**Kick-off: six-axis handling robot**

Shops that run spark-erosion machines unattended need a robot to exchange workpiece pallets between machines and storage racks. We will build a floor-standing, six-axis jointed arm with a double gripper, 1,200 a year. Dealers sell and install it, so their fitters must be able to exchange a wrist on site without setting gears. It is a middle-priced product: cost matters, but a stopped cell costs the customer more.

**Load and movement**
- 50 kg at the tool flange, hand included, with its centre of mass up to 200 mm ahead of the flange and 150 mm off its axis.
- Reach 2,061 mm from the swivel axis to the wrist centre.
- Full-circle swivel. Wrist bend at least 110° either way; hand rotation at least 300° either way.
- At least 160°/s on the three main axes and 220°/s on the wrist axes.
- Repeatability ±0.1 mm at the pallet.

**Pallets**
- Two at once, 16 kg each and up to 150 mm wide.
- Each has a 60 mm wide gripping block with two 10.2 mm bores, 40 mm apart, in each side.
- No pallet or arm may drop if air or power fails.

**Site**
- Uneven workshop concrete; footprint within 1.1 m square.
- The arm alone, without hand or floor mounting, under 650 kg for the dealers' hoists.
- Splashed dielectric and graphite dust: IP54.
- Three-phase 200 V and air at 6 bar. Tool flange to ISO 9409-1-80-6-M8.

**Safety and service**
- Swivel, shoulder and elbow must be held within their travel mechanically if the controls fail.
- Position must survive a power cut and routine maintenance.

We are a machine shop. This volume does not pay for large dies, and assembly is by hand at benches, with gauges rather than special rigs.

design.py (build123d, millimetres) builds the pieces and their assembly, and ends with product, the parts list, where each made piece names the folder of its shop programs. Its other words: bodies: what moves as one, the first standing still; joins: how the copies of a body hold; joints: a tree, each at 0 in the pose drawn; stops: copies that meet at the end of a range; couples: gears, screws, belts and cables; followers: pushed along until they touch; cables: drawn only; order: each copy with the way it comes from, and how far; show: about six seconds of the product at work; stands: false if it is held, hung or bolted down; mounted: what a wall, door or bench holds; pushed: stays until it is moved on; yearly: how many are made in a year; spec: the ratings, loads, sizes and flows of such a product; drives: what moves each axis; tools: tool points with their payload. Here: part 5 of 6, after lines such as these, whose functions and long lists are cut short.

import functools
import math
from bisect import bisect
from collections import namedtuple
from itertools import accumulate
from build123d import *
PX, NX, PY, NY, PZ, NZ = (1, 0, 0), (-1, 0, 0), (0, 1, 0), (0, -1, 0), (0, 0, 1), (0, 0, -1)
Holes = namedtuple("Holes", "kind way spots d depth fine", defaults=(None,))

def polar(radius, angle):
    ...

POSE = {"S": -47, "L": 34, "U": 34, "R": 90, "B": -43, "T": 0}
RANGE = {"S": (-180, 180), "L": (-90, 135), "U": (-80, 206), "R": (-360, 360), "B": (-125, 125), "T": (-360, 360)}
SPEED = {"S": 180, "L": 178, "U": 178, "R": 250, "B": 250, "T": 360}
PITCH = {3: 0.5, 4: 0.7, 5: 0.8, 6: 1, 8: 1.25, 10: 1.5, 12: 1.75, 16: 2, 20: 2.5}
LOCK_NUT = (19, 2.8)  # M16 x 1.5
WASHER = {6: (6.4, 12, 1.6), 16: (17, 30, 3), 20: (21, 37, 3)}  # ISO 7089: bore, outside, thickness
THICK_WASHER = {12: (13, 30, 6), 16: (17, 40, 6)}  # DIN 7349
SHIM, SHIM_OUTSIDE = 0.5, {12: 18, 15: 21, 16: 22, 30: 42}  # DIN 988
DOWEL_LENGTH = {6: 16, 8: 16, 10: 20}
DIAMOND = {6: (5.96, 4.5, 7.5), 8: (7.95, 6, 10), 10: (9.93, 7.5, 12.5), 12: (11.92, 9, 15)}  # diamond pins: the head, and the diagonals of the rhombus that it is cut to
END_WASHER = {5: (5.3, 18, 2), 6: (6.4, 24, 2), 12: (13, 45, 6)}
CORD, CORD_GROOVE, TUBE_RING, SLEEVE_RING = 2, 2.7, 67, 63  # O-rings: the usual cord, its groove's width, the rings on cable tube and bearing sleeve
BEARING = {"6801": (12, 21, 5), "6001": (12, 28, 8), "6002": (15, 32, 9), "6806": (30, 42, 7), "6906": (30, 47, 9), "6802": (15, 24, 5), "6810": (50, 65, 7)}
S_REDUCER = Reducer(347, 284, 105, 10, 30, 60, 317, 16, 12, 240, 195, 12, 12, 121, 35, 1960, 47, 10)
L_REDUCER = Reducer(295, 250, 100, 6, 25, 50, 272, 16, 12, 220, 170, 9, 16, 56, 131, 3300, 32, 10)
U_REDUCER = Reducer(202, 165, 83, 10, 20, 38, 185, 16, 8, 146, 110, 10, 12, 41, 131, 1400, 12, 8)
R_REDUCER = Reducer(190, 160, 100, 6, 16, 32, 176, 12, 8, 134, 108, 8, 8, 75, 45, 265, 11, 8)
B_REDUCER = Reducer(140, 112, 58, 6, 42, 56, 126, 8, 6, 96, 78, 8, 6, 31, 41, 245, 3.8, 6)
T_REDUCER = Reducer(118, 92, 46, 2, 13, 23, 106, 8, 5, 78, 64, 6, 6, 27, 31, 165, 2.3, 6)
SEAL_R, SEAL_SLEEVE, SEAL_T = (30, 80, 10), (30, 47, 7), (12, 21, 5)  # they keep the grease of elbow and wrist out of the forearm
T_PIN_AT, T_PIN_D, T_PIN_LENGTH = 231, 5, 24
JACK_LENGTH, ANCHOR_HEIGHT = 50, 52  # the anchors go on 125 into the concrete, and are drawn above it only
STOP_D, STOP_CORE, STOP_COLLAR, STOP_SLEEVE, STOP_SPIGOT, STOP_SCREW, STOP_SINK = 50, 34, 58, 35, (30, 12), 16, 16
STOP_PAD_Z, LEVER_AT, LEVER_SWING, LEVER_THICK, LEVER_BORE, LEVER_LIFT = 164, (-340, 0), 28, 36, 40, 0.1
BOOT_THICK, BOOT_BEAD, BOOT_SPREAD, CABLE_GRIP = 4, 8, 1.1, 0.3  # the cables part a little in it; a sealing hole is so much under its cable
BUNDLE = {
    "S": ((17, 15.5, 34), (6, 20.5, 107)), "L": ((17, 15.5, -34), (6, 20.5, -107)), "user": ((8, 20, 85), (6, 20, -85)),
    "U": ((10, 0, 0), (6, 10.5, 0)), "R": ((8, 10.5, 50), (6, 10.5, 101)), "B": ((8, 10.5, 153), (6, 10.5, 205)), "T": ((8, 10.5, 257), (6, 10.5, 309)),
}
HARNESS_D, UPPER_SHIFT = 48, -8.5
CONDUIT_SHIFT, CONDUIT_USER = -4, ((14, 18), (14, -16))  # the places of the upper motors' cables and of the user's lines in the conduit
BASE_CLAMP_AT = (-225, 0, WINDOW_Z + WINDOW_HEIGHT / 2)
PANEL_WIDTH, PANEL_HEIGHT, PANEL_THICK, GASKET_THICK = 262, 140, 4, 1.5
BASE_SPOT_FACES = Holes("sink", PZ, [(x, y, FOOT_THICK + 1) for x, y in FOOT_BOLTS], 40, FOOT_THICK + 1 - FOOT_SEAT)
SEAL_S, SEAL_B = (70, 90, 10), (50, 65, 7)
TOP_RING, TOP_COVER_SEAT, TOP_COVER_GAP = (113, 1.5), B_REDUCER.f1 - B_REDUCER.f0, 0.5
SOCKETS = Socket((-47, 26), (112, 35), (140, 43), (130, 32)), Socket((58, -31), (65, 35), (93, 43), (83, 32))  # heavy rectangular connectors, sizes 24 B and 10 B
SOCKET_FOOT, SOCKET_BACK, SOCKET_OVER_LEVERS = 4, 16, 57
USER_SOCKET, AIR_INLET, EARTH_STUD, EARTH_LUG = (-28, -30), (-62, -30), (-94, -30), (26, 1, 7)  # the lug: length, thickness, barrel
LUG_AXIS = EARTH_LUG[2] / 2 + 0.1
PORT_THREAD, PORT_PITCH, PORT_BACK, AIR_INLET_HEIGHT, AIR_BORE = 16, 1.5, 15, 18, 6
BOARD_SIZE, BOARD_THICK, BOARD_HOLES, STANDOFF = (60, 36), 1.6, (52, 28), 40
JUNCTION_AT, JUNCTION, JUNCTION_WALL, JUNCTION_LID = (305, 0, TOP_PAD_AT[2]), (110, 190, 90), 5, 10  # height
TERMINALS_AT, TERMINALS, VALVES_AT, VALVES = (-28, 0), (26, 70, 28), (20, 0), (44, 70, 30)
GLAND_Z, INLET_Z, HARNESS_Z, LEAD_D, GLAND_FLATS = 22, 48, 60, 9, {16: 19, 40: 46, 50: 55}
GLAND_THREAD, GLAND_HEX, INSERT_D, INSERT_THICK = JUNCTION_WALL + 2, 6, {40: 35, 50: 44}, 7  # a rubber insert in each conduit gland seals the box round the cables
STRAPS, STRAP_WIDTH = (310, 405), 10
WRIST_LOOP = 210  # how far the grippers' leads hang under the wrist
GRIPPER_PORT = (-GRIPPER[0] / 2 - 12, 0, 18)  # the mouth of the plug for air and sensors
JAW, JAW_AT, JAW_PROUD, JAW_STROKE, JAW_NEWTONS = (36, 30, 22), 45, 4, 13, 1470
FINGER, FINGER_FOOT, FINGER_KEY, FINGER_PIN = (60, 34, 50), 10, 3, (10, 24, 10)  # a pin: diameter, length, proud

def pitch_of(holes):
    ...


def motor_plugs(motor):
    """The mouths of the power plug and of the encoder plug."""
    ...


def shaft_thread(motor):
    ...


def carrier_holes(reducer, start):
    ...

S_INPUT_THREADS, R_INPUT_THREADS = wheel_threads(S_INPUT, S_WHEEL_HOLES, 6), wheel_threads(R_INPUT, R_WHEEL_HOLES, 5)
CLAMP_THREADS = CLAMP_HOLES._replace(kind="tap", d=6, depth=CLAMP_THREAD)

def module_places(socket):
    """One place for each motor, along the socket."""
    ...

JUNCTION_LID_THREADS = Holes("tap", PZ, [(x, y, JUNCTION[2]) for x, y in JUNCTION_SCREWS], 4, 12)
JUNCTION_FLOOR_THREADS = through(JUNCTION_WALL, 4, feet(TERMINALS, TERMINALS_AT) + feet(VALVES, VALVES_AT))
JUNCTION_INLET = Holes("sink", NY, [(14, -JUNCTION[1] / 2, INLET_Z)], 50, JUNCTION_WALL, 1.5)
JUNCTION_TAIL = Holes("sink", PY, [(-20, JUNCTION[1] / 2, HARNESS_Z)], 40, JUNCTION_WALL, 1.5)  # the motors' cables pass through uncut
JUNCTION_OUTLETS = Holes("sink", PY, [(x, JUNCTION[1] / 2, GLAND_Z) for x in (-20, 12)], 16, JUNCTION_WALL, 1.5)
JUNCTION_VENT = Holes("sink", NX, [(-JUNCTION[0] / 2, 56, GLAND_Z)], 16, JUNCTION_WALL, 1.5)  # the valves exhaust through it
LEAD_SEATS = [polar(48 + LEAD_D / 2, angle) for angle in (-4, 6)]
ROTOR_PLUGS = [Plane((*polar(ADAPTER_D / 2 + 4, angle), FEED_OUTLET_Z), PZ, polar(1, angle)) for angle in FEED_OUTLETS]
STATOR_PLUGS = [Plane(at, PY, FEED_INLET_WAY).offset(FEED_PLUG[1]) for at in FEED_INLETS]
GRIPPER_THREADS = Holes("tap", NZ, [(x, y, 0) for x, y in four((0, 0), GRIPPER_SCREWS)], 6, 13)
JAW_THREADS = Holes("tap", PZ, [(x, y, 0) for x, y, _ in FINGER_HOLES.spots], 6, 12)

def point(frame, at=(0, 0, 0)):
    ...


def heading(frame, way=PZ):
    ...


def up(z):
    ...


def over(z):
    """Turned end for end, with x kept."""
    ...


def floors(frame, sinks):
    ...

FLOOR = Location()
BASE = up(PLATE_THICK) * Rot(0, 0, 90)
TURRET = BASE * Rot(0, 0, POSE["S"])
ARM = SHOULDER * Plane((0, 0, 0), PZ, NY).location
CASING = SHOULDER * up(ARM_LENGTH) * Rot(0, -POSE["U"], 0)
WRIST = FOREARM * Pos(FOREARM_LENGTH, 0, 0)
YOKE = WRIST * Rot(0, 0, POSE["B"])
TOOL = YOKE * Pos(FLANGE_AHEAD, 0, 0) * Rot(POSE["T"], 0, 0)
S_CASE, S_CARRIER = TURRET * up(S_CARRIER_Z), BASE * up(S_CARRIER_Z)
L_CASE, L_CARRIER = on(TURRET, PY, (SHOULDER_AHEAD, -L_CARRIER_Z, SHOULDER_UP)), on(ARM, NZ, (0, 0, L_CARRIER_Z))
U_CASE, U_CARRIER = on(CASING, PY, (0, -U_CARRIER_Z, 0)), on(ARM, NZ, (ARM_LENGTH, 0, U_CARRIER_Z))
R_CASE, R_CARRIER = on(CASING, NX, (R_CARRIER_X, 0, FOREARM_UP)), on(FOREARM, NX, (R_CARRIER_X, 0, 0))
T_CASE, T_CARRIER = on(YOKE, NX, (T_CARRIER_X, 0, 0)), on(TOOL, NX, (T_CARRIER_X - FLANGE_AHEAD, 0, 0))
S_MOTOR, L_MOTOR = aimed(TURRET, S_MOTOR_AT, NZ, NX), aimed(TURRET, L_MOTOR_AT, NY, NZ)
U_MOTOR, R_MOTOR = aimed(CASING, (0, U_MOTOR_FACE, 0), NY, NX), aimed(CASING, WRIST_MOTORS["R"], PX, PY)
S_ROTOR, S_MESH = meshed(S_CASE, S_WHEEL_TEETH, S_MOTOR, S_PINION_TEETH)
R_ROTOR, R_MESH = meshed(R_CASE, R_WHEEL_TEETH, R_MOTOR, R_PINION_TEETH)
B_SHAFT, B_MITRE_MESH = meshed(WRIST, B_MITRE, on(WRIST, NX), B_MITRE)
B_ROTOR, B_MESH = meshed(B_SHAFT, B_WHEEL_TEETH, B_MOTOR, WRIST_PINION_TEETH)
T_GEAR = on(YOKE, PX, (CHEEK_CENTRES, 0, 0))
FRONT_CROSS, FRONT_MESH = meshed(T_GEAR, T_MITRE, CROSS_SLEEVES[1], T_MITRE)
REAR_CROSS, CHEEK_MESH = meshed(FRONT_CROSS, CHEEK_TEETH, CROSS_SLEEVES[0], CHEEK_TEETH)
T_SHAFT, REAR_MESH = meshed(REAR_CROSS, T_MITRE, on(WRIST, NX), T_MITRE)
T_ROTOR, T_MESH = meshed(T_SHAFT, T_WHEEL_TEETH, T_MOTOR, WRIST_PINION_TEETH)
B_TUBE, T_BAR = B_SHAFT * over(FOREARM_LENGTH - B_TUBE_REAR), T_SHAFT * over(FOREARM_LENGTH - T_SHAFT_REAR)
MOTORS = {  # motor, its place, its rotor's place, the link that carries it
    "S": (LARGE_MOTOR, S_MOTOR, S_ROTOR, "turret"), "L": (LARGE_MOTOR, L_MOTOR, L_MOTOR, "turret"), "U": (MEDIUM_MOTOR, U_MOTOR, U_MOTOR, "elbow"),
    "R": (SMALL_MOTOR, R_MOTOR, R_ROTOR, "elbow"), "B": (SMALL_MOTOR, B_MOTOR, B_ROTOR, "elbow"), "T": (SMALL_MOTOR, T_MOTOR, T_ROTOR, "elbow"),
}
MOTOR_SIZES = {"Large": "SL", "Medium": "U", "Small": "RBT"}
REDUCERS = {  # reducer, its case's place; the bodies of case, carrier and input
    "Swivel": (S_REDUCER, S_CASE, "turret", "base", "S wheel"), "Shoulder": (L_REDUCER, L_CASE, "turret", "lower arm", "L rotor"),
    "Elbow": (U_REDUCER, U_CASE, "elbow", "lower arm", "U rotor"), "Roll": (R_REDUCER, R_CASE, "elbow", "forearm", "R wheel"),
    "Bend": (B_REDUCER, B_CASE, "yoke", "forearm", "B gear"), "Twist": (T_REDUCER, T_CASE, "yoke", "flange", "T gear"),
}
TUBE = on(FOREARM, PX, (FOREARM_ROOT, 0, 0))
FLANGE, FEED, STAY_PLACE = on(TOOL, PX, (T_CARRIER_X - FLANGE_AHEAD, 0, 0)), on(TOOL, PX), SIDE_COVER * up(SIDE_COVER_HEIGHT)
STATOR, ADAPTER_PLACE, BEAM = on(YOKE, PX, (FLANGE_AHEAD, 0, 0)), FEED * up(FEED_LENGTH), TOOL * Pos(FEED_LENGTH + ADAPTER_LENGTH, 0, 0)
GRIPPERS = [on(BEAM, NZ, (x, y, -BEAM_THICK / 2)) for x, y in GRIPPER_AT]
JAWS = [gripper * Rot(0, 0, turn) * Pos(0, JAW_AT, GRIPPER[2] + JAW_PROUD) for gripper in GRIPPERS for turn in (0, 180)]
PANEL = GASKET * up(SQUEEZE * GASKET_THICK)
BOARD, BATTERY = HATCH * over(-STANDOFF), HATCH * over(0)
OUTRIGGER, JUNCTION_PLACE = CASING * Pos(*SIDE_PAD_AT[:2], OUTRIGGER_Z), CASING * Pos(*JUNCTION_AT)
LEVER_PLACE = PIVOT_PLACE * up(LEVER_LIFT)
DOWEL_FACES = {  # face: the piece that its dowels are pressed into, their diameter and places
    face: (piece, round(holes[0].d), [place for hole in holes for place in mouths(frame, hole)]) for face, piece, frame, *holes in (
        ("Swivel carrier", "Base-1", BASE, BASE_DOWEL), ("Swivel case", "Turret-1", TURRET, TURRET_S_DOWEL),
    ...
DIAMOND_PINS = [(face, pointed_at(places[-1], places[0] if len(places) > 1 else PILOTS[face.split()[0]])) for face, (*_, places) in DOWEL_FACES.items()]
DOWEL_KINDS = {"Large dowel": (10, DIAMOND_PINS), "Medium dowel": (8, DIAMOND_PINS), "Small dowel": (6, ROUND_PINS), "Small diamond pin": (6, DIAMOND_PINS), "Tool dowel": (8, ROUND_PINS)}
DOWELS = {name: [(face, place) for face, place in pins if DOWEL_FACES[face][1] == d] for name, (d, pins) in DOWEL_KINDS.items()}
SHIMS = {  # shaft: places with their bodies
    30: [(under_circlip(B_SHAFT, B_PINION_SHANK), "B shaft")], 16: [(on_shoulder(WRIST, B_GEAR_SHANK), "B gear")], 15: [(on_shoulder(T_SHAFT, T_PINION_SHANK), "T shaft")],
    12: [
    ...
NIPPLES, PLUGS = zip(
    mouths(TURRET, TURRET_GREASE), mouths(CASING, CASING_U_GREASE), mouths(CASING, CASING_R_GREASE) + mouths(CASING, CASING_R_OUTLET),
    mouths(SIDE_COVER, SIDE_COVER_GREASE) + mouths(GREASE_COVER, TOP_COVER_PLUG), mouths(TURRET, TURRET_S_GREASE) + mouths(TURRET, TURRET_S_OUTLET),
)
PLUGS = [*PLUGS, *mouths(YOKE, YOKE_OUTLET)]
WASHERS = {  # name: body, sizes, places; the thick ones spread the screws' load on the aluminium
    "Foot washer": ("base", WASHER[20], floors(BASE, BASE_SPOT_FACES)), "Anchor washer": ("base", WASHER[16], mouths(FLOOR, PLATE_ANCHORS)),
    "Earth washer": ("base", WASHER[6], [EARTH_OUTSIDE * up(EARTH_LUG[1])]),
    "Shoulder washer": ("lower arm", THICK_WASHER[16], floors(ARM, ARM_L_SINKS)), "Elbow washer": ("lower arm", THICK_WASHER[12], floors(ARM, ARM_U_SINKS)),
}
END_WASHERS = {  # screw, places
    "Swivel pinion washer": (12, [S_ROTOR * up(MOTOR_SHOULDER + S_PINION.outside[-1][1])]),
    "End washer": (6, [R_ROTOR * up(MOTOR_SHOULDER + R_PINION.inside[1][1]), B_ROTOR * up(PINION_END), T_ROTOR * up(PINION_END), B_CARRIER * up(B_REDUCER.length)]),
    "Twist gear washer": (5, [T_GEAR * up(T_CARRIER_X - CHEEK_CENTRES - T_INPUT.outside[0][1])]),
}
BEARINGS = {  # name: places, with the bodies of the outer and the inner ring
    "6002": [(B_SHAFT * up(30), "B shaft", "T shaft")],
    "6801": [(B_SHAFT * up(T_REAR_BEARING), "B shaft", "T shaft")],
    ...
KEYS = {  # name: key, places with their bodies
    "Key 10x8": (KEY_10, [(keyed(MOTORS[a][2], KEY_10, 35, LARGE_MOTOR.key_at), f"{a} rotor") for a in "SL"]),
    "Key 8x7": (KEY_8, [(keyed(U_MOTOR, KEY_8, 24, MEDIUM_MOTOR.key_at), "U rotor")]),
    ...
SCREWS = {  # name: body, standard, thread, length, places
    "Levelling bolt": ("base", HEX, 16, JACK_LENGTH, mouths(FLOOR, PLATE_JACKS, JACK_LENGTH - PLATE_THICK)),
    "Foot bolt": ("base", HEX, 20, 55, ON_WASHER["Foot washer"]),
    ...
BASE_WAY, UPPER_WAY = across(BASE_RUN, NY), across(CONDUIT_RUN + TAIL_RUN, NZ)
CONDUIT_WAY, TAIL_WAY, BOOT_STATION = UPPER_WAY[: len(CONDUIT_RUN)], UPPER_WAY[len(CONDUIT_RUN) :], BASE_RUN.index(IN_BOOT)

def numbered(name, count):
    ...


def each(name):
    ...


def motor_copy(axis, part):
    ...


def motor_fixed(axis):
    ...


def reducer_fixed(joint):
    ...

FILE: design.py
def dowels_at(face):
    return [f"{name}-{k + 1}" for name, places in DOWELS.items() for k, (seat, _) in enumerate(places) if seat == face]


def bearing(name, k):
    return [f"Bearing {name} outer ring-{k}", f"Bearing {name} inner ring-{k}"]


def threads(*features):
    """The tapped holes of a bought piece."""
    return [
        {"male": False, "d": f.d, "pitch": pitch_of(f), "from": list(spot), "to": list(Vector(spot) - Vector(f.way) * f.depth)}
        for f in features if f.kind != "drill" for spot in f.spots
    ]


def stud(d, pitch, length):
    return [{"male": True, "d": d, "pitch": pitch, "from": [0, 0, 0], "to": [0, 0, -length]}]


def bought(name, material, finish, grams, **more):
    return {"bought": name, "material": material, "finish": finish, "grams": grams, **more}


def hardened_pin(d, length):
    return bought(f"hardened dowel pin {d} m6 x {length}, steel, ISO 8734", "hardened steel", "ground steel", round(0.0061 * d * d * length, 1))


def locating_pin(d, length):
    name = f"hardened and ground dowel pin {d} p6 x {length} with a diamond head {DIAMOND[d][0]}, lands of {d / 6:.2g}, steel"
    return bought(name, "hardened steel", "ground steel", round(0.0048 * d * d * length, 1))


WHITE, BLACK, GREY = "#e9e6dd paint", "#1d1e20 paint", "#c6c6c2 paint"
# The A356 castings go out for heat treatment to T6 before they are machined; the programs leave that step out
IRON, DUCTILE, CAST_AL, BAR_AL, GEAR_STEEL = "cast iron", "ductile iron", "aluminium A356", "aluminium 6061-T6", "case-hardening steel 16MnCr5"
MADE = {
    "Floor plate": ("mild steel S235", GREY), "Base": (IRON, WHITE), "Turret": (DUCTILE, WHITE), "Lower arm": (CAST_AL, WHITE),
    "Elbow housing": (CAST_AL, WHITE), "Forearm": (CAST_AL, WHITE), "Wrist base": (DUCTILE, WHITE), "Wrist yoke": (CAST_AL, WHITE),
    "Grease cover": (BAR_AL, WHITE), "Side cover": (BAR_AL, WHITE), "Tool flange": ("alloy steel 42CrMo4", "nickel"),
    **{name: (GEAR_STEEL, "bright steel") for name in (
        "Swivel wheel", "Swivel pinion", "Roll wheel", "Roll pinion", "Wrist pinion", "Bend wheel", "Twist wheel", "Cheek gear",
        "Bend pinion", "Bend gear", "Twist pinion", "Cross shaft", "Twist gear",
    )},
    **{name: ("steel C45", "bright steel") for name in ("Cable tube", "Coupling", "Twist coupling", "Bearing sleeve", "Cross sleeve")},
    **{name: ("alloy steel 42CrMo4", "zinc steel") for name in ("Shoulder stop", "Stop pivot", "Stop lever")}, "Elbow stop": ("alloy steel 42CrMo4", BLACK),
    **{name: ("hardened shaft steel", "bright steel") for name in ("Bend tube", "Twist shaft")},
    **{name: ("mild steel S235", "zinc steel") for name in ("Connector plate", "Battery hatch", "Bearing retainer", "Torque stay")},
    **{name: ("rubber NBR", "black rubber") for name in ("Plate gasket", "Hatch gasket", "Tube boot")},
    "Battery board": ("FR4", "green"), "Beam cover": ("aluminium 5052-H32", "#7a7a78 anodised aluminium"),
    **{name: ("mild steel S235", BLACK) for name in ("Hub cover", "Arm cover")},
    **{name: ("structural steel S355", BLACK) for name in ("Turret bracket", "Outrigger")},
    **{name: ("stainless steel 304", "bright steel") for name in ("Sleeve shim", "Cross shim")},
    "Tool adapter": (BAR_AL, "#a9aca6 anodised aluminium"), "Gripper beam": (BAR_AL, "#4f5452 anodised aluminium"), "Finger": ("aluminium 7075-T6", "anodised aluminium"),
}
PIECES = {name: {"folder": name.lower().replace(" ", "_"), "material": material, "finish": finish} for name, (material, finish) in MADE.items()}
PIECES["Swivel stop"] = dict(PIECES["Shoulder stop"])
for size, axes in MOTOR_SIZES.items():
    m = MOTORS[axes[0]][0]
    unit = f"AC servo motor {m.size} mm, 200 V, {m.kw} kW, {m.rated} N m at {m.amps} A, wound for {m.rpm} rpm at most, with 24 V holding brake and absolute encoder"
    PIECES |= {
        f"{size} motor frame": bought(unit, "aluminium", BLACK, round(170 * m.kg)),
        f"{size} motor stator": bought(unit, "electrical steel and copper", "copper", round(400 * m.kg)),
        f"{size} motor rotor": bought(unit, "steel", "bright steel", round(230 * m.kg), threads=threads(shaft_thread(m))),
        f"{size} motor brake": bought(unit, "steel", BLACK, round(175 * m.kg)),
        f"{size} motor encoder": bought(unit, "aluminium", "#2a2b2e paint", round(25 * m.kg)),
        f"{size} motor O-ring": bought(unit, "rubber NBR", "black rubber", 2),
    }
CARRIER_START, INPUT_THREADS = {"Roll": 22.5, "Bend": 22.5, "Twist": 15}, {"Swivel": [S_INPUT_THREADS], "Roll": [R_INPUT_THREADS]}
for joint, (r, *_) in REDUCERS.items():
    unit = f"cycloidal reducer {r.flange} mm, {r.ratio} to 1, {r.rated} N m, sealed, with two angular-contact main bearings"
    PIECES |= {
        f"{joint} reducer case": bought(unit, "bearing steel", WHITE, round(220 * r.kg)),
        f"{joint} reducer carrier": bought(unit, "alloy steel", "grey steel", round(680 * r.kg), threads=threads(carrier_holes(r, CARRIER_START.get(joint, 0)))),
        f"{joint} reducer input": bought(unit, "alloy steel", "bright steel", round(40 * r.kg), threads=threads(*INPUT_THREADS.get(joint, []))),
        f"{joint} reducer main bearing": bought(unit, "bearing steel", "ground steel", round(17 * r.kg)),
        f"{joint} reducer O-ring": bought(unit, "rubber NBR", "black rubber", 3),
    }
# A bearing that is tight in both its seats has C3 clearance.
BEARING_STYLE = {"6001": " open, C3", "6002": " open, C3", "6801": "-2RS, C3", "6906": "-2RS, C3", "6810": "-2RS, C3", "6802": "-2RS", "6806": "-2RS"}
for name, (d, od, width) in BEARING.items():
    unit = f"ball bearing {name}{BEARING_STYLE[name]}, {d} x {od} x {width}"
    grams = 0.0045 * (od * od - d * d) * width
    PIECES |= {f"Bearing {name} {side} ring": bought(unit, "bearing steel", "ground steel", round(share * grams, 1)) for side, share in (("outer", 0.68), ("inner", 0.32))}
PIECES |= {name: bought(f"parallel key DIN6885 A {k.width} x {k.height} x {k.length}, steel C45", "steel C45", "bright steel", round(0.0073 * math.prod(k[:3]), 1)) for name, (k, _) in KEYS.items()}
PIECES |= {name: bought(f"shaft end washer {' x '.join(map(str, END_WASHER[d]))}", "steel", "zinc steel", round(0.0057 * END_WASHER[d][1] ** 2 * END_WASHER[d][2])) for name, (d, _) in END_WASHERS.items()}
PIECES |= {name: {"bought": f"ISO7089 M{d}"} for name, (_, sizes, _) in WASHERS.items() for d in WASHER if WASHER[d] == sizes}
PIECES |= {
    name: bought(f"thick washer DIN 7349, {bore} x {outside} x {thick}, hardened", "steel", "zinc steel", round(0.0062 * (outside ** 2 - bore ** 2) * thick))
    for name, (_, (bore, outside, thick), _) in WASHERS.items() if (bore, outside, thick) in THICK_WASHER.values()
}
PIECES |= {f"Shim {d}": bought(f"shim ring {d} x {od} x {SHIM}, steel, DIN 988", "steel", "bright steel", round(0.0062 * (od * od - d * d) * SHIM, 1)) for d, od in SHIM_OUTSIDE.items()}
PIECES |= {name: (locating_pin if pins is DIAMOND_PINS else hardened_pin)(d, DOWEL_LENGTH[d]) for name, (d, pins) in DOWEL_KINDS.items()}
PIECES |= {
    name: bought(f"rotary shaft seal {d} x {od} x {width}, type A, nbr", "rubber NBR", "black rubber", grams)
    for name, (d, od, width), grams in (("Tube seal", SEAL_S, 55), ("Trunnion seal", SEAL_B, 16), ("Roll seal", SEAL_R, 60), ("Sleeve seal", SEAL_SLEEVE, 12), ("Twist seal", SEAL_T, 2))
}
PIECES |= {name: {"bought": f"{standard} M{d}x{length}"} for name, (_, standard, d, length, _) in SCREWS.items()}
for name in ("Roll case screw", "Wrist screw", "Bend case screw", "Twist case screw", "Side cover screw"):
    PIECES[name]["finish"] = WHITE  # their heads are painted with the arm
GRIPPER_UNIT = f"parallel gripper with double-acting air cylinder, {JAW_STROKE} mm a jaw, {JAW_NEWTONS} N at 6 bar, held shut by a spring and a check valve if the air fails, with 24 V jaw sensors"
FEED_UNIT = "rotary feed-through for a flange ISO 9409-1-80-6-M8, on its own bearings, four air ways of 10 bar and six slip rings of 60 V 1 A, IP54"
BOX_UNIT = "die-cast terminal box 190 x 110 x 100, IP66"
PIECES |= {
    "Needle bearing": bought("drawn-cup needle bearing HK1516-2RS, sealed, 15 x 21 x 16", "bearing steel", "ground steel", 15),
    "Large circlip": bought("shaft circlip DIN 471 30 x 1.5, groove 28.6 x 1.6", "spring steel", "blackened spring steel", 3.2),
    "Small circlip": bought("shaft circlip DIN 471 12 x 1, groove 11.5 x 1.1", "spring steel", "blackened spring steel", 0.5),

    "Coupling circlip": bought("flat-wire snap ring SW 50 for a shaft, 2.3 x 1.5, groove 48.8 x 1.6", "spring steel", "blackened spring steel", 3.7),
    "Twist pin": hardened_pin(T_PIN_D, T_PIN_LENGTH),
    "Base dowel": {"bought": "ISO2338 12x40"},
    "Base diamond pin": bought("hardened and ground dowel pin 12 p6 x 40 with a diamond head 11.92, lands of 2, steel", "hardened steel", "ground steel", 27),
    "Tool dowel": {"bought": "ISO2338 8x16"},
    "Tube O-ring": {"bought": f"ORING {TUBE_RING}x{CORD}"},
    "Sleeve O-ring": {"bought": f"ORING {SLEEVE_RING}x{CORD}"},
    "Grease cover O-ring": {"bought": "ORING {}x{}".format(*TOP_RING)},
    "Side cover O-ring": bought("O-ring cord 2 mm, NBR 70, endless, 480 round", "rubber NBR", "black rubber", 1.8),
    "Floor anchor": bought("bonded anchor stud M16", "steel", "zinc steel", 80, threads=stud(16, PITCH[16], -ANCHOR_HEIGHT)),
    "Anchor nut": {"bought": "ISO4032 M16"},
    "Levelling nut": {"bought": "ISO4032 M16"},
    "Earth nut": {"bought": "ISO4032 M6"},
    **{
        name: bought(f"polyurethane tube {STOP_D} x {STOP_CORE - 1}, 90 Shore A, {STOP_SLEEVE} long", "TPU", finish, 46)
        for name, finish in (("Stop sleeve", "#ddd6c2 plastic"), ("Black stop sleeve", "black plastic"))
    },
    "Grease nipple": bought("straight conical grease nipple to DIN 71412 A, thread M8 x 1, zinc plated", "zinc steel", "zinc steel", 4.4, threads=stud(8, 1, 5.5)),
    "Grease plug": bought("screw plug DIN908 M8x1, steel, hexagon socket 4, on a copper ring", "steel", "zinc steel", 6, threads=stud(8, 1, 6.5)),
    "Power socket": bought("heavy rectangular connector 24 B, panel housing with levers, six modules of power and brake contacts, 690 V 70 A, 150 A for 3 s", "aluminium", "#8b8f92 paint", 380),
    "Encoder socket": bought("heavy rectangular connector 10 B, panel housing with levers, 42 signal contacts, 250 V 10 A", "aluminium", "#8b8f92 paint", 170),
    "User socket": bought("M12 A-coded flange socket, 8 contacts, 30 V 2 A, with an M16 x 1.5 neck", "brass", "nickel", 21, threads=stud(PORT_THREAD, PORT_PITCH, PORT_BACK)),
    "Air inlet": bought("push-in bulkhead union M16x1.5, 8 mm tube, 10 bar", "brass", "nickel", 34, threads=stud(PORT_THREAD, PORT_PITCH, PORT_BACK)),
    "Port nut": bought("hex lock nut M16x1.5, 19 across flats, 2.8 high", "brass", "nickel", 2.8, threads=threads(Holes("tap", NZ, [(0, 0, 0)], PORT_THREAD, LOCK_NUT[1], PORT_PITCH))),
    "Earth lug": bought("tinned ring lug for an M6 stud, crimped on 10 mm2", "copper", "tin", 3),
    "Standoff": bought(f"hexagon standoff M3 x {STANDOFF}, male and female", "brass", "nickel", 8.6, threads=stud(3, PITCH[3], PANEL_THICK) + threads(Holes("tap", PZ, [(0, 0, STANDOFF)], 3, 6))),
    "Battery pack": bought("lithium primary battery pack 3.6 V 5 Ah, with PTC protection, lead and plug", "ABS", "#2b4f9e plastic", 42),
    "Battery clip": bought("battery clip for a pack 15 thick", "ABS", "black plastic", 7),
    "Tube grommet": bought("open rubber grommet for a 60 mm bore, with a rounded mouth", "rubber EPDM", "black rubber", 10),
    "Base clamp": bought(f"split cable clamp, bore {HARNESS_D}, with a rubber liner and two M6 inserts in its cap", "PA6", "black plastic", 95, threads=threads(CLAMP_THREADS)),
    "Harness clamp": bought(f"split cable clamp, bore {HARNESS_D}, with a rubber liner", "PA6", "black plastic", 85),
    "Conduit clamp": bought("split conduit clamp, bore 46", "PA6", "black plastic", 85),
    "Conduit protector": bought("split wear ring for a 46 mm conduit", "PA6", "black plastic", 12),
    "Junction box": bought(BOX_UNIT, "aluminium", "#d4d8dd paint", 900, threads=threads(JUNCTION_LID_THREADS, JUNCTION_FLOOR_THREADS, JUNCTION_INLET, JUNCTION_TAIL, JUNCTION_OUTLETS, JUNCTION_VENT)),
    "Junction lid": bought(BOX_UNIT, "aluminium", "#dde1e6 paint", 300),
    "Terminal block": bought("terminal block, 12 poles, 24 V 6 A", "PA6", "grey plastic", 60),
    "Valve block": bought("block of two 5/2 solenoid valves, 24 V 1 W, 8 bar", "aluminium", "#3b5fa8 paint", 210),
    "Conduit gland": bought("conduit gland M50 x 1.5 with a swivelling 45 degree elbow, IP66", "PA6", "grey plastic", 70, threads=stud(50, 1.5, GLAND_THREAD)),
    "Tail gland": bought("conduit gland M40 x 1.5, IP66", "PA6", "grey plastic", 30, threads=stud(40, 1.5, GLAND_THREAD)),
    "Conduit insert": bought("slit sealing insert for an M50 gland, pierced for ten cables, IP66", "rubber NBR", "black rubber", 9),
    "Tail insert": bought("slit sealing insert for an M40 gland, pierced for eight cables, IP66", "rubber NBR", "black rubber", 5),
    "Lead gland": bought("nylon lead gland M16 x 1.5 with a clamping seal for 4.5 to 10 mm, IP68", "PA6", "black plastic", 6, threads=stud(16, 1.5, GLAND_THREAD)),
    "Breather": bought("sintered exhaust silencer M16 x 1.5", "bronze", "bronze", 18, threads=stud(16, 1.5, GLAND_THREAD)),
    "Cable strap": bought("cable tie 10 x 400", "PA6", "#e2e0d8 plastic", 5, flexible=True),
    "Gripper": bought(GRIPPER_UNIT, "aluminium", "#55595c anodised aluminium", 1450, threads=threads(GRIPPER_THREADS)),
    "Gripper jaw": bought(GRIPPER_UNIT, "steel", "ground steel", 190, threads=threads(JAW_THREADS)),
    "Finger pin": hardened_pin(*FINGER_PIN[:2]),
    "Feed-through rotor": bought(FEED_UNIT, "aluminium", "#a9aca6 anodised aluminium", 1300),
    "Feed-through stator": bought(FEED_UNIT, "aluminium", "#c3c5bd anodised aluminium", 800),
}

BODIES = {
    "base": ["Floor plate-1", "Base-1"],
    "stop lever": ["Stop lever-1"],
    "turret": [
        "Turret-1", "Tube seal-1", "Turret bracket-1", "Harness clamp-1", "Conduit clamp-1", "Conduit clamp-2", *numbered("Shoulder stop", 2), "Stop sleeve-1", "Stop sleeve-2",
        "Tube boot-1", "Grease nipple-1", "Grease nipple-5", "Grease plug-1", "Grease plug-5",
    ],
    "lower arm": ["Lower arm-1", "Hub cover-1", "Arm cover-1", "Conduit clamp-3", *numbered("Conduit protector", 2)],
    "elbow": [
        "Elbow housing-1", "Outrigger-1", "Conduit clamp-4", *numbered("Elbow stop", 2), *numbered("Black stop sleeve", 2), "Grease nipple-2", "Grease nipple-3", "Grease plug-2", "Grease plug-3",
        "Junction box-1", "Junction lid-1", "Terminal block-1", "Valve block-1", "Conduit gland-1", "Tail gland-1", "Lead gland-1", "Lead gland-2", "Breather-1",
        "Conduit insert-1", "Tail insert-1", "Conduit protector-3",
    ],
    "forearm": ["Forearm-1", "Wrist base-1", "Bearing sleeve-1", "Sleeve shim-1", "Bearing retainer-1", "Roll seal-1", "Sleeve seal-1", "Sleeve O-ring-1", "Trunnion seal-1", "Cable strap-1", "Cable strap-2"],
    "yoke": [
        "Wrist yoke-1", "Grease cover-1", "Grease cover O-ring-1", "Side cover-1", "Side cover O-ring-1", "Cross sleeve-1", "Cross sleeve-2", "Grease nipple-4", "Grease plug-4", "Grease plug-6",
        *numbered("Cross shim", 2), "Torque stay-1", "Feed-through stator-1",
    ],
    "flange": ["Tool flange-1", "Feed-through rotor-1", "Tool adapter-1", "Gripper beam-1", "Beam cover-1", "Gripper-1", "Gripper-2"],
    "S wheel": ["Swivel wheel-1"],
    "S rotor": ["Swivel pinion-1", "Swivel pinion washer-1"],
    "L rotor": [],
    "U rotor": [],
    "R wheel": ["Roll wheel-1"],
    "R rotor": ["Roll pinion-1", "End washer-1"],
    "B gear": ["Bend gear-1", "End washer-4"],
    "B shaft": ["Bend pinion-1", "Coupling-1", "Bend tube-1", "Bend wheel-1", "Needle bearing-1", "Needle bearing-2", "Twist seal-1", "Large circlip-1", "Coupling circlip-1"],
    "B rotor": ["Wrist pinion-1", "End washer-2"],
    "T gear": ["Twist gear-1", "Twist gear washer-1"],
    "front cross shaft": ["Cross shaft-2", "Cheek gear-2", "Small circlip-3"],
    "rear cross shaft": ["Cross shaft-1", "Cheek gear-1", "Small circlip-2"],
    "T shaft": ["Twist pinion-1", "Twist shaft-1", "Twist wheel-1", "Twist coupling-1", "Twist pin-1", "Small circlip-1"],
    "T rotor": ["Wrist pinion-2", "End washer-3"],
    **{f"jaw {k}": [f"Gripper jaw-{k}", f"Finger-{k}", *(f"Finger {part}-{2 * k - j}" for part in ("screw", "pin") for j in (1, 0))] for k in (1, 2, 3, 4)},
}
for axis, (*_, link) in MOTORS.items():
    BODIES[link] += motor_fixed(axis)
    BODIES[f"{axis} rotor"].append(motor_copy(axis, "rotor"))
for joint, (_, _, case_body, carrier_body, input_body) in REDUCERS.items():
    BODIES[case_body] += reducer_fixed(joint)
    BODIES[carrier_body].append(f"{joint} reducer carrier-1")
    BODIES[input_body].append(f"{joint} reducer input-1")
for name, places in BEARINGS.items():
    for k, (_, *owners) in enumerate(places):
        for owner, copy in zip(owners, bearing(name, k + 1)):
            BODIES[owner].append(copy)
for name, (_, places) in KEYS.items():
    for k, (_, owner) in enumerate(places):
        BODIES[owner].append(f"{name}-{k + 1}")
for d, places in SHIMS.items():
    for k, (*_, owner) in enumerate(places):
        BODIES[owner].append(f"Shim {d}-{k + 1}")
for face, (piece, *_) in DOWEL_FACES.items():
    next(copies for copies in BODIES.values() if piece in copies).extend(dowels_at(face))
for name, (owner, _, places) in WASHERS.items():
    BODIES[owner] += numbered(name, len(places))
for name, (owner, *_) in SCREWS.items():
    if owner:
        BODIES[owner] += each(name)

# What each bearing is pressed into and onto. The 6806 floats: its inner ring is a push fit on the h6 tube, listed as press
# The 6802 floats in its seat; its inner ring is a light press on the h6 shaft, and goes on with retaining compound.
# Where a ring goes onto its shaft and into its seat at one stroke, the seat is warmed and the tool bears on both rings.
SEATS = {
    "6002": [("Bend pinion-1", "Twist pinion-1")],
    "6801": [("Bend pinion-1", "Twist pinion-1")],
    "6001": [(f"Cross sleeve-{k}", f"Cross shaft-{k}") for k in (1, 1, 2, 2)],
    "6906": [("Bearing sleeve-1", "Bend pinion-1")] * 2,
    "6806": [("Roll wheel-1", "Bend tube-1")],
    "6802": [(None, "Twist shaft-1")],
    "6810": [("Wrist base-1", "Cross sleeve-1"), ("Forearm-1", "Coupling-1")],
}
JOINS = [
    *([copy, seat, "press"] for name, seats in SEATS.items() for k, pair in enumerate(seats) for copy, seat in zip(bearing(name, k + 1), pair) if seat),
    *([copy, "Bend tube-1", "press"] for copy in numbered("Needle bearing", 2)), ["Tube seal-1", "Turret-1", "press"], ["Trunnion seal-1", "Wrist base-1", "press"],
    ["Roll seal-1", "Forearm-1", "press"], ["Sleeve seal-1", "Bearing sleeve-1", "press"], ["Twist seal-1", "Bend pinion-1", "press"],
    *([f"Cheek gear-{k}", f"Cross shaft-{k}", "press"] for k in (1, 2)),
    ["Coupling-1", "Bend tube-1", "press"], ["Twist coupling-1", "Twist shaft-1", "press"], ["Twist pin-1", "Twist shaft-1", "press"], ["Twist pin-1", "Twist coupling-1", "press"],
    *([copy, piece, "press"] for face, (piece, *_) in DOWEL_FACES.items() for copy in dowels_at(face)),
    *([copy, "Floor plate-1", "press"] for copy in ("Base dowel-1", "Base diamond pin-1")),
    *([copy, f"Finger-{k // 2 + 1}", "press"] for k, copy in enumerate(numbered("Finger pin", 8))),
    ["Coupling circlip-1", "Coupling-1", "snap"], ["Large circlip-1", "Bend pinion-1", "snap"],
    ["Small circlip-1", "Twist pinion-1", "snap"], ["Small circlip-2", "Cross shaft-1", "snap"], ["Small circlip-3", "Cross shaft-2", "snap"],
    *([f"Stop sleeve-{k + 1}", post, "press"] for k, post in enumerate(numbered("Shoulder stop", 2) + numbered("Swivel stop", 2))),
    *([f"Black stop sleeve-{k}", f"Elbow stop-{k}", "press"] for k in (1, 2)),
    ["Tube grommet-1", "Base-1", "press"], ["Conduit insert-1", "Conduit gland-1", "press"], ["Tail insert-1", "Tail gland-1", "press"], ["Battery pack-1", "Battery clip-1", "clamp"],
    *([copy, "Forearm-1", "tie"] for copy in numbered("Cable strap", 2)),
]

AXES = {"S": "swivel", "L": "shoulder", "U": "elbow", "R": "roll", "B": "bend", "T": "twist"}


def hinge(name, fixed, moving, place, way=PZ, axis=None):
    travel = {"range": [end - POSE[axis] for end in RANGE[axis]]} if axis else {}
    return {"name": name, "type": "hinge", "on": fixed, "moves": moving, "at": point(place), "axis": heading(place, way), **travel}


def shaft(name, fixed, place, z):
    return hinge(name, fixed, name, place * up(z))


# The ranges are the controller's. Swivel, shoulder and elbow meet their stops a few degrees further on.
JOINTS = [
    hinge("swivel", "base", "turret", S_CASE * up(50), axis="S"),
    {**shaft("stop lever", "base", LEVER_PLACE, LEVER_THICK / 2), "range": [-LEVER_SWING, LEVER_SWING]},
    hinge("shoulder", "turret", "lower arm", L_CASE * up(50), axis="L"),
    hinge("elbow", "lower arm", "elbow", U_CASE * up(40), NZ, "U"),
    hinge("roll", "elbow", "forearm", R_CASE * up(50), NZ, "R"),
    hinge("bend", "forearm", "yoke", WRIST, axis="B"),
    hinge("twist", "yoke", "flange", T_CASE * up(20), NZ, "T"),
    shaft("S wheel", "turret", S_CASE, 70), shaft("R wheel", "elbow", R_CASE, 60), shaft("B gear", "forearm", WRIST, 70), shaft("T gear", "yoke", T_GEAR, 48),
    shaft("B shaft", "forearm", B_SHAFT, 100), shaft("T shaft", "elbow", T_BAR * over(0), -3),
    shaft("front cross shaft", "yoke", FRONT_CROSS, 50), shaft("rear cross shaft", "yoke", REAR_CROSS, 50),
    *(shaft(f"{axis} rotor", link, rotor, -60) for axis, (_, _, rotor, link) in MOTORS.items()),
    *({"name": f"jaw {k + 1}", "type": "slide", "on": "flange", "moves": f"jaw {k + 1}", "at": point(jaw), "axis": heading(jaw, NY), "range": [0, JAW_STROKE]} for k, jaw in enumerate(JAWS)),
]


def reduced(follower, joint, ratio, against="carrier"):
    return {"follows": follower, "drive": joint.lower(), "ratio": ratio, "between": [f"{joint} reducer input-1", f"{joint} reducer {against}-1"], "unit": True}


def geared(follower, driver, ratio, *between):
    return {"follows": follower, "drive": driver, "ratio": ratio, "between": list(between)}


# The wrist is coupled: the B motor also turns with the roll, the T motor with roll and bend. A couple has one driver, so these ratios hold with those axes at rest
COUPLES = [
    reduced("S wheel", "Swivel", -S_REDUCER.ratio), geared("S rotor", "S wheel", S_MESH, "Swivel pinion-1", "Swivel wheel-1"),
    reduced("L rotor", "Shoulder", -L_REDUCER.ratio),
    reduced("U rotor", "Elbow", -U_REDUCER.ratio),
    reduced("R wheel", "Roll", -R_REDUCER.ratio), geared("R rotor", "R wheel", R_MESH, "Roll pinion-1", "Roll wheel-1"),
    reduced("B gear", "Bend", 1 - B_REDUCER.ratio, "case"), geared("B shaft", "B gear", B_MITRE_MESH, "Bend pinion-1", "Bend gear-1"),
    geared("B rotor", "B shaft", B_MESH, "Wrist pinion-1", "Bend wheel-1"),
    reduced("T gear", "Twist", T_REDUCER.ratio), geared("front cross shaft", "T gear", FRONT_MESH, "Cross shaft-2", "Twist gear-1"),
    geared("rear cross shaft", "front cross shaft", CHEEK_MESH, "Cheek gear-1", "Cheek gear-2"),
    geared("T shaft", "rear cross shaft", REAR_MESH, "Twist pinion-1", "Cross shaft-1"), geared("T rotor", "T shaft", T_MESH, "Wrist pinion-2", "Twist wheel-1"),
]
# Ratio from motor to joint, and the train's efficiency. A drive gives what its motor gives, or what its reducer bears if that is less.
TRAINS = {
    "S": (S_REDUCER.ratio * abs(S_MESH), 0.8), "L": (L_REDUCER.ratio, 0.85), "U": (U_REDUCER.ratio, 0.85),
    "R": (R_REDUCER.ratio * abs(R_MESH), 0.8), "B": ((B_REDUCER.ratio - 1) * abs(B_MESH), 0.75), "T": (T_REDUCER.ratio * abs(T_MESH), 0.7),
}


def drive(axis, **more):
    motor, reducer, gain = MOTORS[axis][0], REDUCERS[AXES[axis].title()][0], math.prod(TRAINS[axis])
    return {
        "joint": AXES[axis], "by": [motor_copy(axis, "stator"), motor_copy(axis, "rotor")], "speed": SPEED[axis], "brake": True,
        "rated": int(min(motor.rated * gain, reducer.rated)), "peak": int(min(motor.peak * gain, 2.5 * reducer.rated)), **more,
    }


DRIVES = [
    *(drive(axis) for axis in "SLUR"), drive("B", **{"with": "roll"}),
    drive("T", **{"with": "bend"}),  # and with the roll too
    # One piston moves both jaws of a gripper together; each jaw is listed with half its force
    *({"joint": f"jaw {k}", "by": [f"Gripper-{(k + 1) // 2}", f"Gripper jaw-{k}"], "rated": JAW_NEWTONS / 2, "peak": JAW_NEWTONS / 2, "speed": 150} for k in (1, 2, 3, 4)),
]


# ---------------------------------------------------------------- order of assembly
def put(copies, frame=None, way=PZ, travel=60):
    copies = [copies] if isinstance(copies, str) else list(copies)
    return {"put": copies, "from": heading(frame, way), "travel": travel} if frame else {"put": copies}


def tighten(name, which=slice(None)):
    _, _, _, length, places = SCREWS[name]
    return put(each(name)[which], places[which][0], travel=length + 2)


def from_the_side(copies, places, lift, axis, reach):
    """Each comes in toward the axis (a place), and then down its own."""
    line = Axis(axis.position, heading(axis))
    aside = [place.position - line.position - line.direction * (place.position - line.position).dot(line.direction) for place in places]
    return [{"put": [copy], "path": [[round(v, 4) for v in move] for move in (Vector(heading(place)) * lift, out.normalized() * reach)]} for copy, place, out in zip(copies, places, aside)]


def tighten_round(name, axis, reach):
    _, _, _, length, places = SCREWS[name]
    return from_the_side(each(name), places, length + 2, axis, reach)


def group(name, *steps):
    return {"group": name, "steps": list(steps)}


def key_in(name, k):
    return put(f"{name}-{k}", KEYS[name][1][k - 1][0], travel=10)


def dowel_in(face):
    return put(dowels_at(face), DOWEL_FACES[face][2][0], travel=12)


def whole_motor(axis):
    return [*motor_fixed(axis), motor_copy(axis, "rotor")]


def whole_reducer(joint):
    return [*reducer_fixed(joint), f"{joint} reducer carrier-1", f"{joint} reducer input-1"]


def motor_with_pinion(axis, key, pinion, washer, end_screw):
    rotor = MOTORS[axis][2]
    return group(f"{axis} motor", put(whole_motor(axis)), key_in(*key), put(pinion, rotor, travel=80), put(washer, rotor), tighten(end_screw))


def cross_cartridge(k, place):
    """The first bearing goes into the sleeve. A tube through the sleeve's bore then backs its inner ring while the shaft is pressed in."""
    return group(
        f"cross cartridge {k}", put(f"Cross sleeve-{k}"), put(bearing("6001", 2 * k - 1), place, NZ, 10),
        put(f"Cross shaft-{k}", place, NZ, 62), put(bearing("6001", 2 * k), place, travel=30), put(f"Cross shim-{k}", place, NZ, 56),
    )


def cheek_gear_on(k, place):
    return [key_in("Key 4x4", k), put(f"Cheek gear-{k}", place, travel=22), put(f"Shim 12-{k}", place, travel=6), put(f"Small circlip-{k + 1}", place, travel=6)]


def stop_posts(name, sleeves, frame):
    return [put(numbered(name, 2), frame, travel=STOP_SPIGOT[1] + 5), put(sleeves, frame, travel=STOP_SLEEVE + 2)]


def fitted(copies, places, travel=12):
    return [put(copy, place, travel=travel) for copy, place in zip(copies, places)]


ORDER = [
    group(
        "swivel reducer", put(whole_reducer("Swivel")), put("Swivel wheel-1", BASE, travel=10), tighten("Swivel wheel screw"),
    ),
    group("cable tube", put("Cable tube-1"), put("Tube O-ring-1", BASE, travel=210)),
    group("base", put("Base-1"), dowel_in("Swivel carrier"), put("Tube grommet-1", BASE, NZ, 15)),
    group(
        "connector plate", put("Connector plate-1"), put(["User socket-1", "Air inlet-1"], PANEL, travel=20), put(numbered("Port nut", 2), PANEL, NZ, 15),
        put("Earth lug-1", PANEL, NZ, 10), tighten("Earth stud"), *(put(copy, PANEL, travel=18) for copy in ("Earth lug-2", "Earth washer-1", "Earth nut-1")),
        put(["Power socket-1", "Encoder socket-1"], PANEL, travel=20), tighten("Socket screw"),
    ),
    group(
        "swivel unit", put("Turret-1"), dowel_in("Swivel case"), dowel_in("Shoulder case"), put("Tube seal-1", BASE, NZ, 160), put("@swivel reducer", BASE, NZ, 145), tighten("Swivel case screw"),
        put("@cable tube", BASE, NZ, 235), put("@base", BASE, NZ, 30), tighten("Swivel carrier screw"),
        # The harness goes in on its plate. Only then is the clamp shut round it, from the base's open underside.
        put("Plate gasket-1", PANEL, travel=10), put("@connector plate", PANEL, travel=20), tighten("Connector plate screw"),
        {"put": ["Base clamp-1"], "path": [[0, 0, -24], [-BASE_CLAMP_AT[0] * v for v in heading(BASE, PX)], [0, 0, -110]]}, tighten("Base clamp screw"), put("Tube boot-1", BASE, travel=30),
    ),
    group("levelling bolts", put(each("Levelling bolt")), put(numbered("Levelling nut", 8), FLOOR, NZ, JACK_LENGTH)),
    put("Floor plate-1"), put("@levelling bolts", FLOOR, travel=35), *(put(numbered(name, 8), FLOOR, travel=35) for name in ("Floor anchor", "Anchor washer", "Anchor nut")),
    put(["Base dowel-1", "Base diamond pin-1"], BASE, travel=25), put("@swivel unit", BASE, travel=40),
    *from_the_side(numbered("Foot washer", 8), floors(BASE, BASE_SPOT_FACES), 10, BASE, 300), *tighten_round("Foot bolt", BASE, 300),
    *stop_posts("Swivel stop", numbered("Stop sleeve", 4)[2:], BASE), put("Stop lever-1", BASE, travel=45), put("Stop pivot-1", BASE, travel=52), tighten("Swivel stop screw"),
    motor_with_pinion("S", ("Key 10x8", 1), "Swivel pinion-1", "Swivel pinion washer-1", "Swivel pinion screw"),
    put("@S motor", S_MOTOR, NZ, 470), tighten("Swivel motor screw"),
    put(whole_reducer("Shoulder"), L_CASE, NZ, 130), tighten("Shoulder case screw"),
    group("L motor", put(whole_motor("L")), key_in("Key 10x8", 2)), put("@L motor", L_MOTOR, NZ, 280), tighten("Shoulder motor screw"), tighten("Shoulder gear screw"),
    *stop_posts("Shoulder stop", numbered("Stop sleeve", 2), ARM), tighten("Shoulder stop screw"),
    group("lower arm", put("Lower arm-1"), dowel_in("Shoulder carrier"), dowel_in("Elbow carrier")),
    put("@lower arm", ARM, travel=130), put(numbered("Shoulder washer", L_REDUCER.carrier_count), ARM, travel=90), tighten("Shoulder carrier screw"),
    group("U motor", put(whole_motor("U")), key_in("Key 8x7", 1)),
    group(
        "elbow unit", put("Elbow housing-1"), dowel_in("Elbow case"), dowel_in("Roll case"),
        put(whole_reducer("Elbow"), U_CASE, NZ, 140), tighten("Elbow case screw"),
        put("@U motor", U_MOTOR, NZ, 210), tighten("Elbow motor screw"), tighten("Elbow gear screw"),
    ),
    put("@elbow unit", U_CASE, travel=40), put(numbered("Elbow washer", U_REDUCER.carrier_count), ARM, travel=90), tighten("Elbow carrier screw"),
    # the forearm with its long shafts, on the bench
    group("twist shaft", put("Twist shaft-1"), put("Twist coupling-1", T_SHAFT, NZ, 25), put("Twist pin-1", T_SHAFT, PX, T_PIN_LENGTH + 2)),
    group(
        "long shafts", put("Bend tube-1"), put("Coupling-1", B_SHAFT, NZ, 32), tighten("Coupling set screw"), put("Needle bearing-1", B_TUBE, NZ, 18), put("Needle bearing-2", B_TUBE, travel=95),
        put(bearing("6810", 2), B_SHAFT, travel=660), put("Coupling circlip-1", B_SHAFT, travel=660), put("@twist shaft", B_SHAFT, NZ, 700),
    ),
    group(
        "forearm unit", put("Forearm-1"), put("Roll seal-1", TUBE, NZ, 18), dowel_in("Roll carrier"), dowel_in("Wrist"), put(whole_reducer("Roll"), R_CASE, travel=12), tighten("Roll carrier screw"),
        put("Roll wheel-1", R_CASE, travel=10), tighten("Roll wheel screw"), put("@long shafts", WRIST, PX, 725), put("Bearing retainer-1", TUBE, travel=30), tighten("Retainer screw"),
        put(bearing("6806", 1), R_CASE, travel=84), key_in("Key 6x6", 4), put("Bend wheel-1", B_SHAFT, travel=74), tighten("Bend wheel set screw"),
        key_in("Key 5x5", 2), put("Twist wheel-1", T_SHAFT, travel=38), tighten("Twist wheel set screw"),
        # An anvil in the coupling's bore backs the twist shaft while its bearing is pressed on.
        put(bearing("6802", 1), T_SHAFT, travel=10),
    ),
    put("@forearm unit", CASING, PX, 200), *tighten_round("Roll case screw", TUBE, 120),
    # the wrist, on the bench; it plugs into the long shafts
    group("twist pinion", put("Twist pinion-1"), put("Shim 15-1", B_SHAFT, travel=192), put(bearing("6002", 1), B_SHAFT, travel=192)),
    group("bearing sleeve", put("Bearing sleeve-1"), put("Sleeve shim-1", B_SHAFT, NZ, 110), put("Sleeve O-ring-1", B_SHAFT, NZ, 102)),
    group(
        "pinion cartridge", put("Bend pinion-1"), put(bearing("6906", 1), B_SHAFT, travel=150), put("@bearing sleeve", B_SHAFT, travel=150),
        put(bearing("6906", 2), B_SHAFT, travel=55), put("Shim 30-1", B_SHAFT, travel=46), put("Large circlip-1", B_SHAFT, travel=45), put("Sleeve seal-1", B_SHAFT, travel=45),
        put("@twist pinion", B_SHAFT, NZ, 200), put(bearing("6801", 1), B_SHAFT, travel=44), put("Shim 12-4", B_SHAFT, travel=38), put("Small circlip-1", B_SHAFT, travel=38),
        put("Twist seal-1", B_SHAFT, travel=36),
    ),
    cross_cartridge(1, REAR_CROSS), cross_cartridge(2, FRONT_CROSS),
    group(
        "bend reducer", put("Bend gear-1"), put("Shim 16-1", WRIST, travel=62), key_in("Key 5x5", 1), put(whole_reducer("Bend"), WRIST, travel=62),
        put("End washer-4", WRIST, travel=10), tighten("Bend gear screw"),
    ),
    group(
        "twist reducer", put("Twist gear-1"), put("Shim 12-3", T_GEAR, travel=36), key_in("Key 4x4", 3), put(whole_reducer("Twist"), T_GEAR, travel=36),
        put("Twist gear washer-1", T_GEAR, travel=15), tighten("Twist gear screw"),
    ),
    group("side cover", put("Side cover-1"), put("Side cover O-ring-1", YOKE, travel=10)),
    group("tool flange", put("Tool flange-1"), dowel_in("Twist carrier")),
    group(
        "wrist", put("Wrist base-1"), put(bearing("6810", 1), WRIST, NZ, 16), put("Trunnion seal-1", WRIST, NZ, 10), put("Wrist yoke-1", WRIST, PX, 150),
        dowel_in("Bend carrier"), dowel_in("Bend case"), dowel_in("Twist case"),
        put("@cross cartridge 1", YOKE, NZ, 56), put("@cross cartridge 2", YOKE, NZ, 56), tighten("Cross sleeve screw"),
        *cheek_gear_on(1, REAR_CROSS), *cheek_gear_on(2, FRONT_CROSS), put("@side cover", YOKE, NZ, 30), tighten("Side cover screw"),
        put("@pinion cartridge", B_SHAFT, travel=145), tighten("Sleeve screw"), put("@bend reducer", YOKE, travel=78), tighten("Bend carrier screw"),
        put("Grease cover O-ring-1", YOKE, travel=10), put("Grease cover-1", YOKE, travel=30), tighten("Bend case screw"),
        put("@twist reducer", T_GEAR, travel=53), tighten("Twist case screw"),
        put("@tool flange", FLANGE, travel=10), tighten("Flange screw"),
    ),
    put("@wrist", WRIST, PX, 70), *tighten_round("Wrist screw", TUBE, 120),
    motor_with_pinion("R", ("Key 6x6", 1), "Roll pinion-1", "End washer-1", "Roll pinion screw"),
    motor_with_pinion("B", ("Key 6x6", 2), "Wrist pinion-1", "End washer-2", "Bend pinion screw"),
    motor_with_pinion("T", ("Key 6x6", 3), "Wrist pinion-2", "End washer-3", "Twist pinion screw"),
    *(step for k, axis in enumerate("RBT") for step in (put(f"@{axis} motor", CASING, NX, 290), tighten("Wrist motor screw", slice(3 * k, 3 * k + 3)), tighten("Inner motor screw", slice(k, k + 1)))),
    *stop_posts("Elbow stop", numbered("Black stop sleeve", 2), ARM), tighten("Elbow stop screw"),
    *fitted(numbered("Grease nipple", 5), NIPPLES, 8), *fitted(numbered("Grease plug", 6), PLUGS, 8),
    # battery, clamps and covers
    group(
        "battery hatch", put("Battery hatch-1"), put("Battery clip-1", BATTERY, travel=10), tighten("Battery screw"), put(numbered("Standoff", 4), BOARD, travel=6),
        put("Battery board-1", BOARD, travel=10), tighten("Board screw"), put("Battery pack-1", BATTERY, NX, 65),
    ),
    put("Hatch gasket-1", PANEL, travel=10), put("@battery hatch", PANEL, travel=70), tighten("Hatch screw"), put("Earth lug-3", BASE, travel=10), tighten("Earth screw"),

    put("Turret bracket-1", TURRET, travel=20), tighten("Bracket screw"), put(["Harness clamp-1", "Conduit clamp-1", "Conduit clamp-2"], TURRET, travel=20), tighten("Turret clamp screw"),
    put("Arm cover-1", ARM, travel=10), tighten("Arm cover screw"), put("Hub cover-1", ARM, travel=10), tighten("Hub cover screw"),
    put("Conduit clamp-3", ARM, travel=10), tighten("Arm clamp screw"), put(numbered("Conduit protector", 2), ARM, travel=10),
    # conduit, junction box and gripper
    put("Outrigger-1", CASING, NY, 10), tighten("Outrigger screw"), put("Conduit clamp-4", CASING, travel=10), tighten("Outrigger clamp screw"), put("Conduit protector-3", CASING, NY, 10),
    put("Junction box-1", CASING, travel=10), tighten("Box screw"), put(["Terminal block-1", "Valve block-1"], CASING, travel=90), tighten("Box fitting screw"),
    put("Conduit gland-1", CASING, NY, 10), put(["Tail gland-1", *numbered("Lead gland", 2)], CASING, PY, 10), put("Breather-1", CASING, NX, 10),
    put("Conduit insert-1", CASING, PY, 10), put("Tail insert-1", CASING, NY, 10), put("Junction lid-1", CASING, travel=10), tighten("Lid screw"),
    {"put": numbered("Cable strap", 2), "in_place": "tied"},
    group("feed-through", put(["Feed-through rotor-1", "Feed-through stator-1"]), dowel_in("Tool feed-through")),
    group("adapter", put("Tool adapter-1"), dowel_in("Tool adapter"), dowel_in("Beam")),
    put("@feed-through", TOOL, PX, 12), put("@adapter", TOOL, PX, 12), tighten("Adapter screw"), put("Torque stay-1", STAY_PLACE, travel=15), tighten("Stay screw"),
    put("Gripper beam-1", TOOL, PX, 12), tighten("Beam screw"),
    *(put([f"Gripper-{k}", f"Gripper jaw-{2 * k - 1}", f"Gripper jaw-{2 * k}"], TOOL, NZ, 10) for k in (1, 2)), tighten("Gripper screw"),
    put("Beam cover-1", TOOL, travel=10), tighten("Beam cover screw"),
    *(group(f"finger {k + 1}", put(f"Finger-{k + 1}"), put([f"Finger pin-{2 * k + j}" for j in (1, 2)], jaw, NY, 16)) for k, jaw in enumerate(JAWS)),
    *(put(f"@finger {k}", TOOL, NZ, 10) for k in (1, 2, 3, 4)), tighten("Finger screw"),
]

# ---------------------------------------------------------------- cables
# Rails, all but the battery's from the controller's cabinet; breaker, fuses, amplifiers, brake relays, contactors and the two-channel stop circuit stand there.
#   200 V three-phase, one amplifier an axis: a module of the power socket, then one torsion cable a motor, with FEP cores for 150 C.
#     Rated current, and peak for 3 s: S and L 43 and 108 A (10 mm2), U 17 and 42 A (2.5 mm2), R, B and T 9 and 28 A (1.5 mm2).
#     At the axes' top speeds the motors turn 3850, 3890, 3890, 3240, 4000 and 4090 rpm, for seconds; their kW are what they give for ever.
#   24 V, 1 A a brake, from the brake relays: a pair in each motor's power cable. A stop opens contactors and relays, and the springs close all six brakes.
#   5 V, 0.15 A an encoder, with its serial pair to the amplifier: encoder socket, then one cable a motor.
#   3.6 V, under 1 mA, keeps the encoders' counts: battery pack, fuse and diode on the battery board, encoder socket, a pair in each encoder cable.
#   24 V, 1 A, and air at 6 bar for valves and jaw sensors: user socket and air inlet, cable tube, conduit, junction box.
#     From there one lead a gripper: two 3 mm air tubes and the sensors' wire in one sheath, to the feed-through's stator and on from its rotor.
#   Earth, 10 mm2: the cell's earth lead goes under the nut of the stud. A strap joins the stud to the base, and a wire to the power socket's frame;
#     a core in each power cable joins that to the motor and its link. No cable lies in the lower arm: those for U, R, B and T pass it in the insulating conduit.

MODULES = "URBSTL"  # along each socket; the two thick cables aren't neighbours
# From the end of the common run to each plug: (point, direction) in the frame of the link that carries the motor.
BRANCHES = {
    "S": ([((-258, 50, 404), (-0.3, 1, 0.4))], [((-232, 56, 440), (0, 1, 0.9)), ((-190, 118, 548), (0.7, 0.3, 0.5))]),
    "L": ([((-268, 100, 392), (0.1, 1, -0.1)), ((-120, 262, 350), PX), ((70, 230, 340), (1, -0.6, 0))], [((-246, 110, 392), (0.1, 1, 0)), ((-120, 250, 385), PX), ((70, 250, 390), PX)]),
    "U": ([((-20, 196, 262), (-1, -0.1, -0.6)), ((-140, 146, 60), (-0.1, -0.1, -1))], [((-10, 212, 250), (-1, 0.1, -0.8)), ((-100, 230, 50), NZ)]),
    "R": ([((84, 240, 240), (-0.5, 0.2, -1))], [((20, 226, 236), (-0.7, 0, -1))]),
    "B": ([((90, 196, 286), (-1, -0.3, -0.6))], [((10, 176, 284), (-1, -0.4, -0.4))]),
    "T": ([((-20, 170, 300), (-1, -0.4, -0.4)), ((-104, 70, 200), (0, -0.7, -0.7)), ((0, -42, 134), (0.9, -0.4, 0))], [((-20, 156, 306), (-1, -0.4, -0.4)), ((-90, 50, 200), (0, -0.8, -0.6))]),
}


def station(body_name, frame, at, way):
    return [body_name, point(frame, tuple(at)), heading(frame, tuple(way))]


def cable(d, finish, *stations):
    return {"d": d, "finish": finish, "through": list(stations)}


def laid(planes, place, shift=0):
    """The stations of one cable, at its place (radius, angle) in the bundle."""
    at = Vector(polar(*place)) + (shift, 0, 0)
    return [station(body_name, plane, at * (BOOT_SPREAD if plane is BASE_WAY[BOOT_STATION][1] else 1), PZ) for body_name, plane in planes]


def motor_cable(axis, k):
    """From the power socket (k = 0) or the encoder socket (k = 1) to the motor's plug."""
    motor, place, _, link = MOTORS[axis]
    d, *seat = BUNDLE[axis][k]
    (x, y), along = SOCKETS[k].at, module_places(SOCKETS[k])[MODULES.index(axis)]
    common = laid(BASE_WAY, seat) if link == "turret" else laid(BASE_WAY, seat, UPPER_SHIFT) + laid(CONDUIT_WAY, seat, CONDUIT_SHIFT) + laid(TAIL_WAY, seat)
    return cable(
        d, "black rubber", station("base", PANEL, (x + along, y, PANEL_THICK - SOCKET_BACK), NZ), *common,
        *(station(link, TURRET if link == "turret" else CASING, at, way) for at, way in BRANCHES[axis][k]), station(link, place, motor_plugs(motor)[k], NY),
    )


def user_line(k, port, finish, unit_at, unit):
    """Air (k = 0) or signals (k = 1), from the connector plate to its unit in the junction box."""
    d, *seat = BUNDLE["user"][k]
    return cable(
        d, finish, station("base", PANEL, (*port, PANEL_THICK - PORT_BACK), NZ), *laid(BASE_WAY, seat), *laid(CONDUIT_WAY, CONDUIT_USER[k]),
        station("elbow", JUNCTION_PLACE, (unit_at[0], -unit[1] / 2, GLAND_Z + 5), (0, 1, -0.3)),
    )


def lug_end(lug, way):
    return station("base", lug, (0, EARTH_LUG[0] - 6, LUG_AXIS), way)


def gripper_lead(k):
    """It hangs in a loop before the forearm, for the roll, and in another beside the wrist, for the bend; it ends on the feed-through's stator."""
    x, (seat_y, seat_z) = JUNCTION_OUTLETS.spots[k][0], LEAD_SEATS[k]
    return cable(
        LEAD_D, LEAD_BLUE, station("elbow", JUNCTION_PLACE, (x, VALVES[1] / 2, GLAND_Z), PY), station("elbow", JUNCTION_PLACE, (x, JUNCTION[1] / 2 + 24, GLAND_Z), PY),
        station("elbow", CASING, (325 + 14 * k, 176 - 4 * k, 280), NZ), station("elbow", CASING, (385, 150 - 12 * k, -30), PX),
        station("forearm", TUBE, (104 - 10 * k, -70, 62), (-0.15, 1, 0.1)), station("forearm", TUBE, (76 + 2 * k, 2 + 9 * k, 140), (-0.2, 0, 1)),
        *(station("forearm", TUBE, (seat_y, seat_z, z), PZ) for z in (STRAPS[0] - 20, STRAPS[1] + 14)),
        station("forearm", TUBE, (46, 44, 484 - 14 * k), (-0.5, 0.7, 0.7)), station("forearm", TUBE, (-16, 58, 520 - 12 * k), (-1, -0.3, 0.4)),
        station("forearm", TUBE, (-68 - 6 * k, -6, 556 - 9 * k), (-0.35, -1, 0.4)), station("yoke", YOKE, (43, -100 - 10 * k, 34 - WRIST_LOOP), (0.45, 0.14, -1)),
        station("yoke", YOKE, (92, -93 - 10 * k, -WRIST_LOOP), (1, 0.1, 0)), station("yoke", YOKE, (134, -88 - 10 * k, 44 - WRIST_LOOP), PZ),
        station("yoke", YOKE, (126 + 5 * k, -78 - 10 * k, 10), (0.1, 0.25, 1)),
        station("yoke", STATOR * STATOR_PLUGS[1 - k].location, (0, 0, 0), NZ),
    )


def jaw_lead(k):
    """From the feed-through's rotor to a gripper; both turn with the flange."""
    return cable(LEAD_D, LEAD_BLUE, station("flange", FEED * ROTOR_PLUGS[k].location, (0, 0, 0), PZ), station("flange", GRIPPERS[k], GRIPPER_PORT, PX))


SERVICE_LOOP = [((84, 34, -112), NZ), ((90, 4, -142), NY), ((90, -26, -112), PZ)]  # the board's lead lets the hatch come out 150
CONDUIT_GREY, EARTH_GREEN, LEAD_BLUE = "#7d7f80 plastic", "#9fb53a plastic", "#23283a rubber"
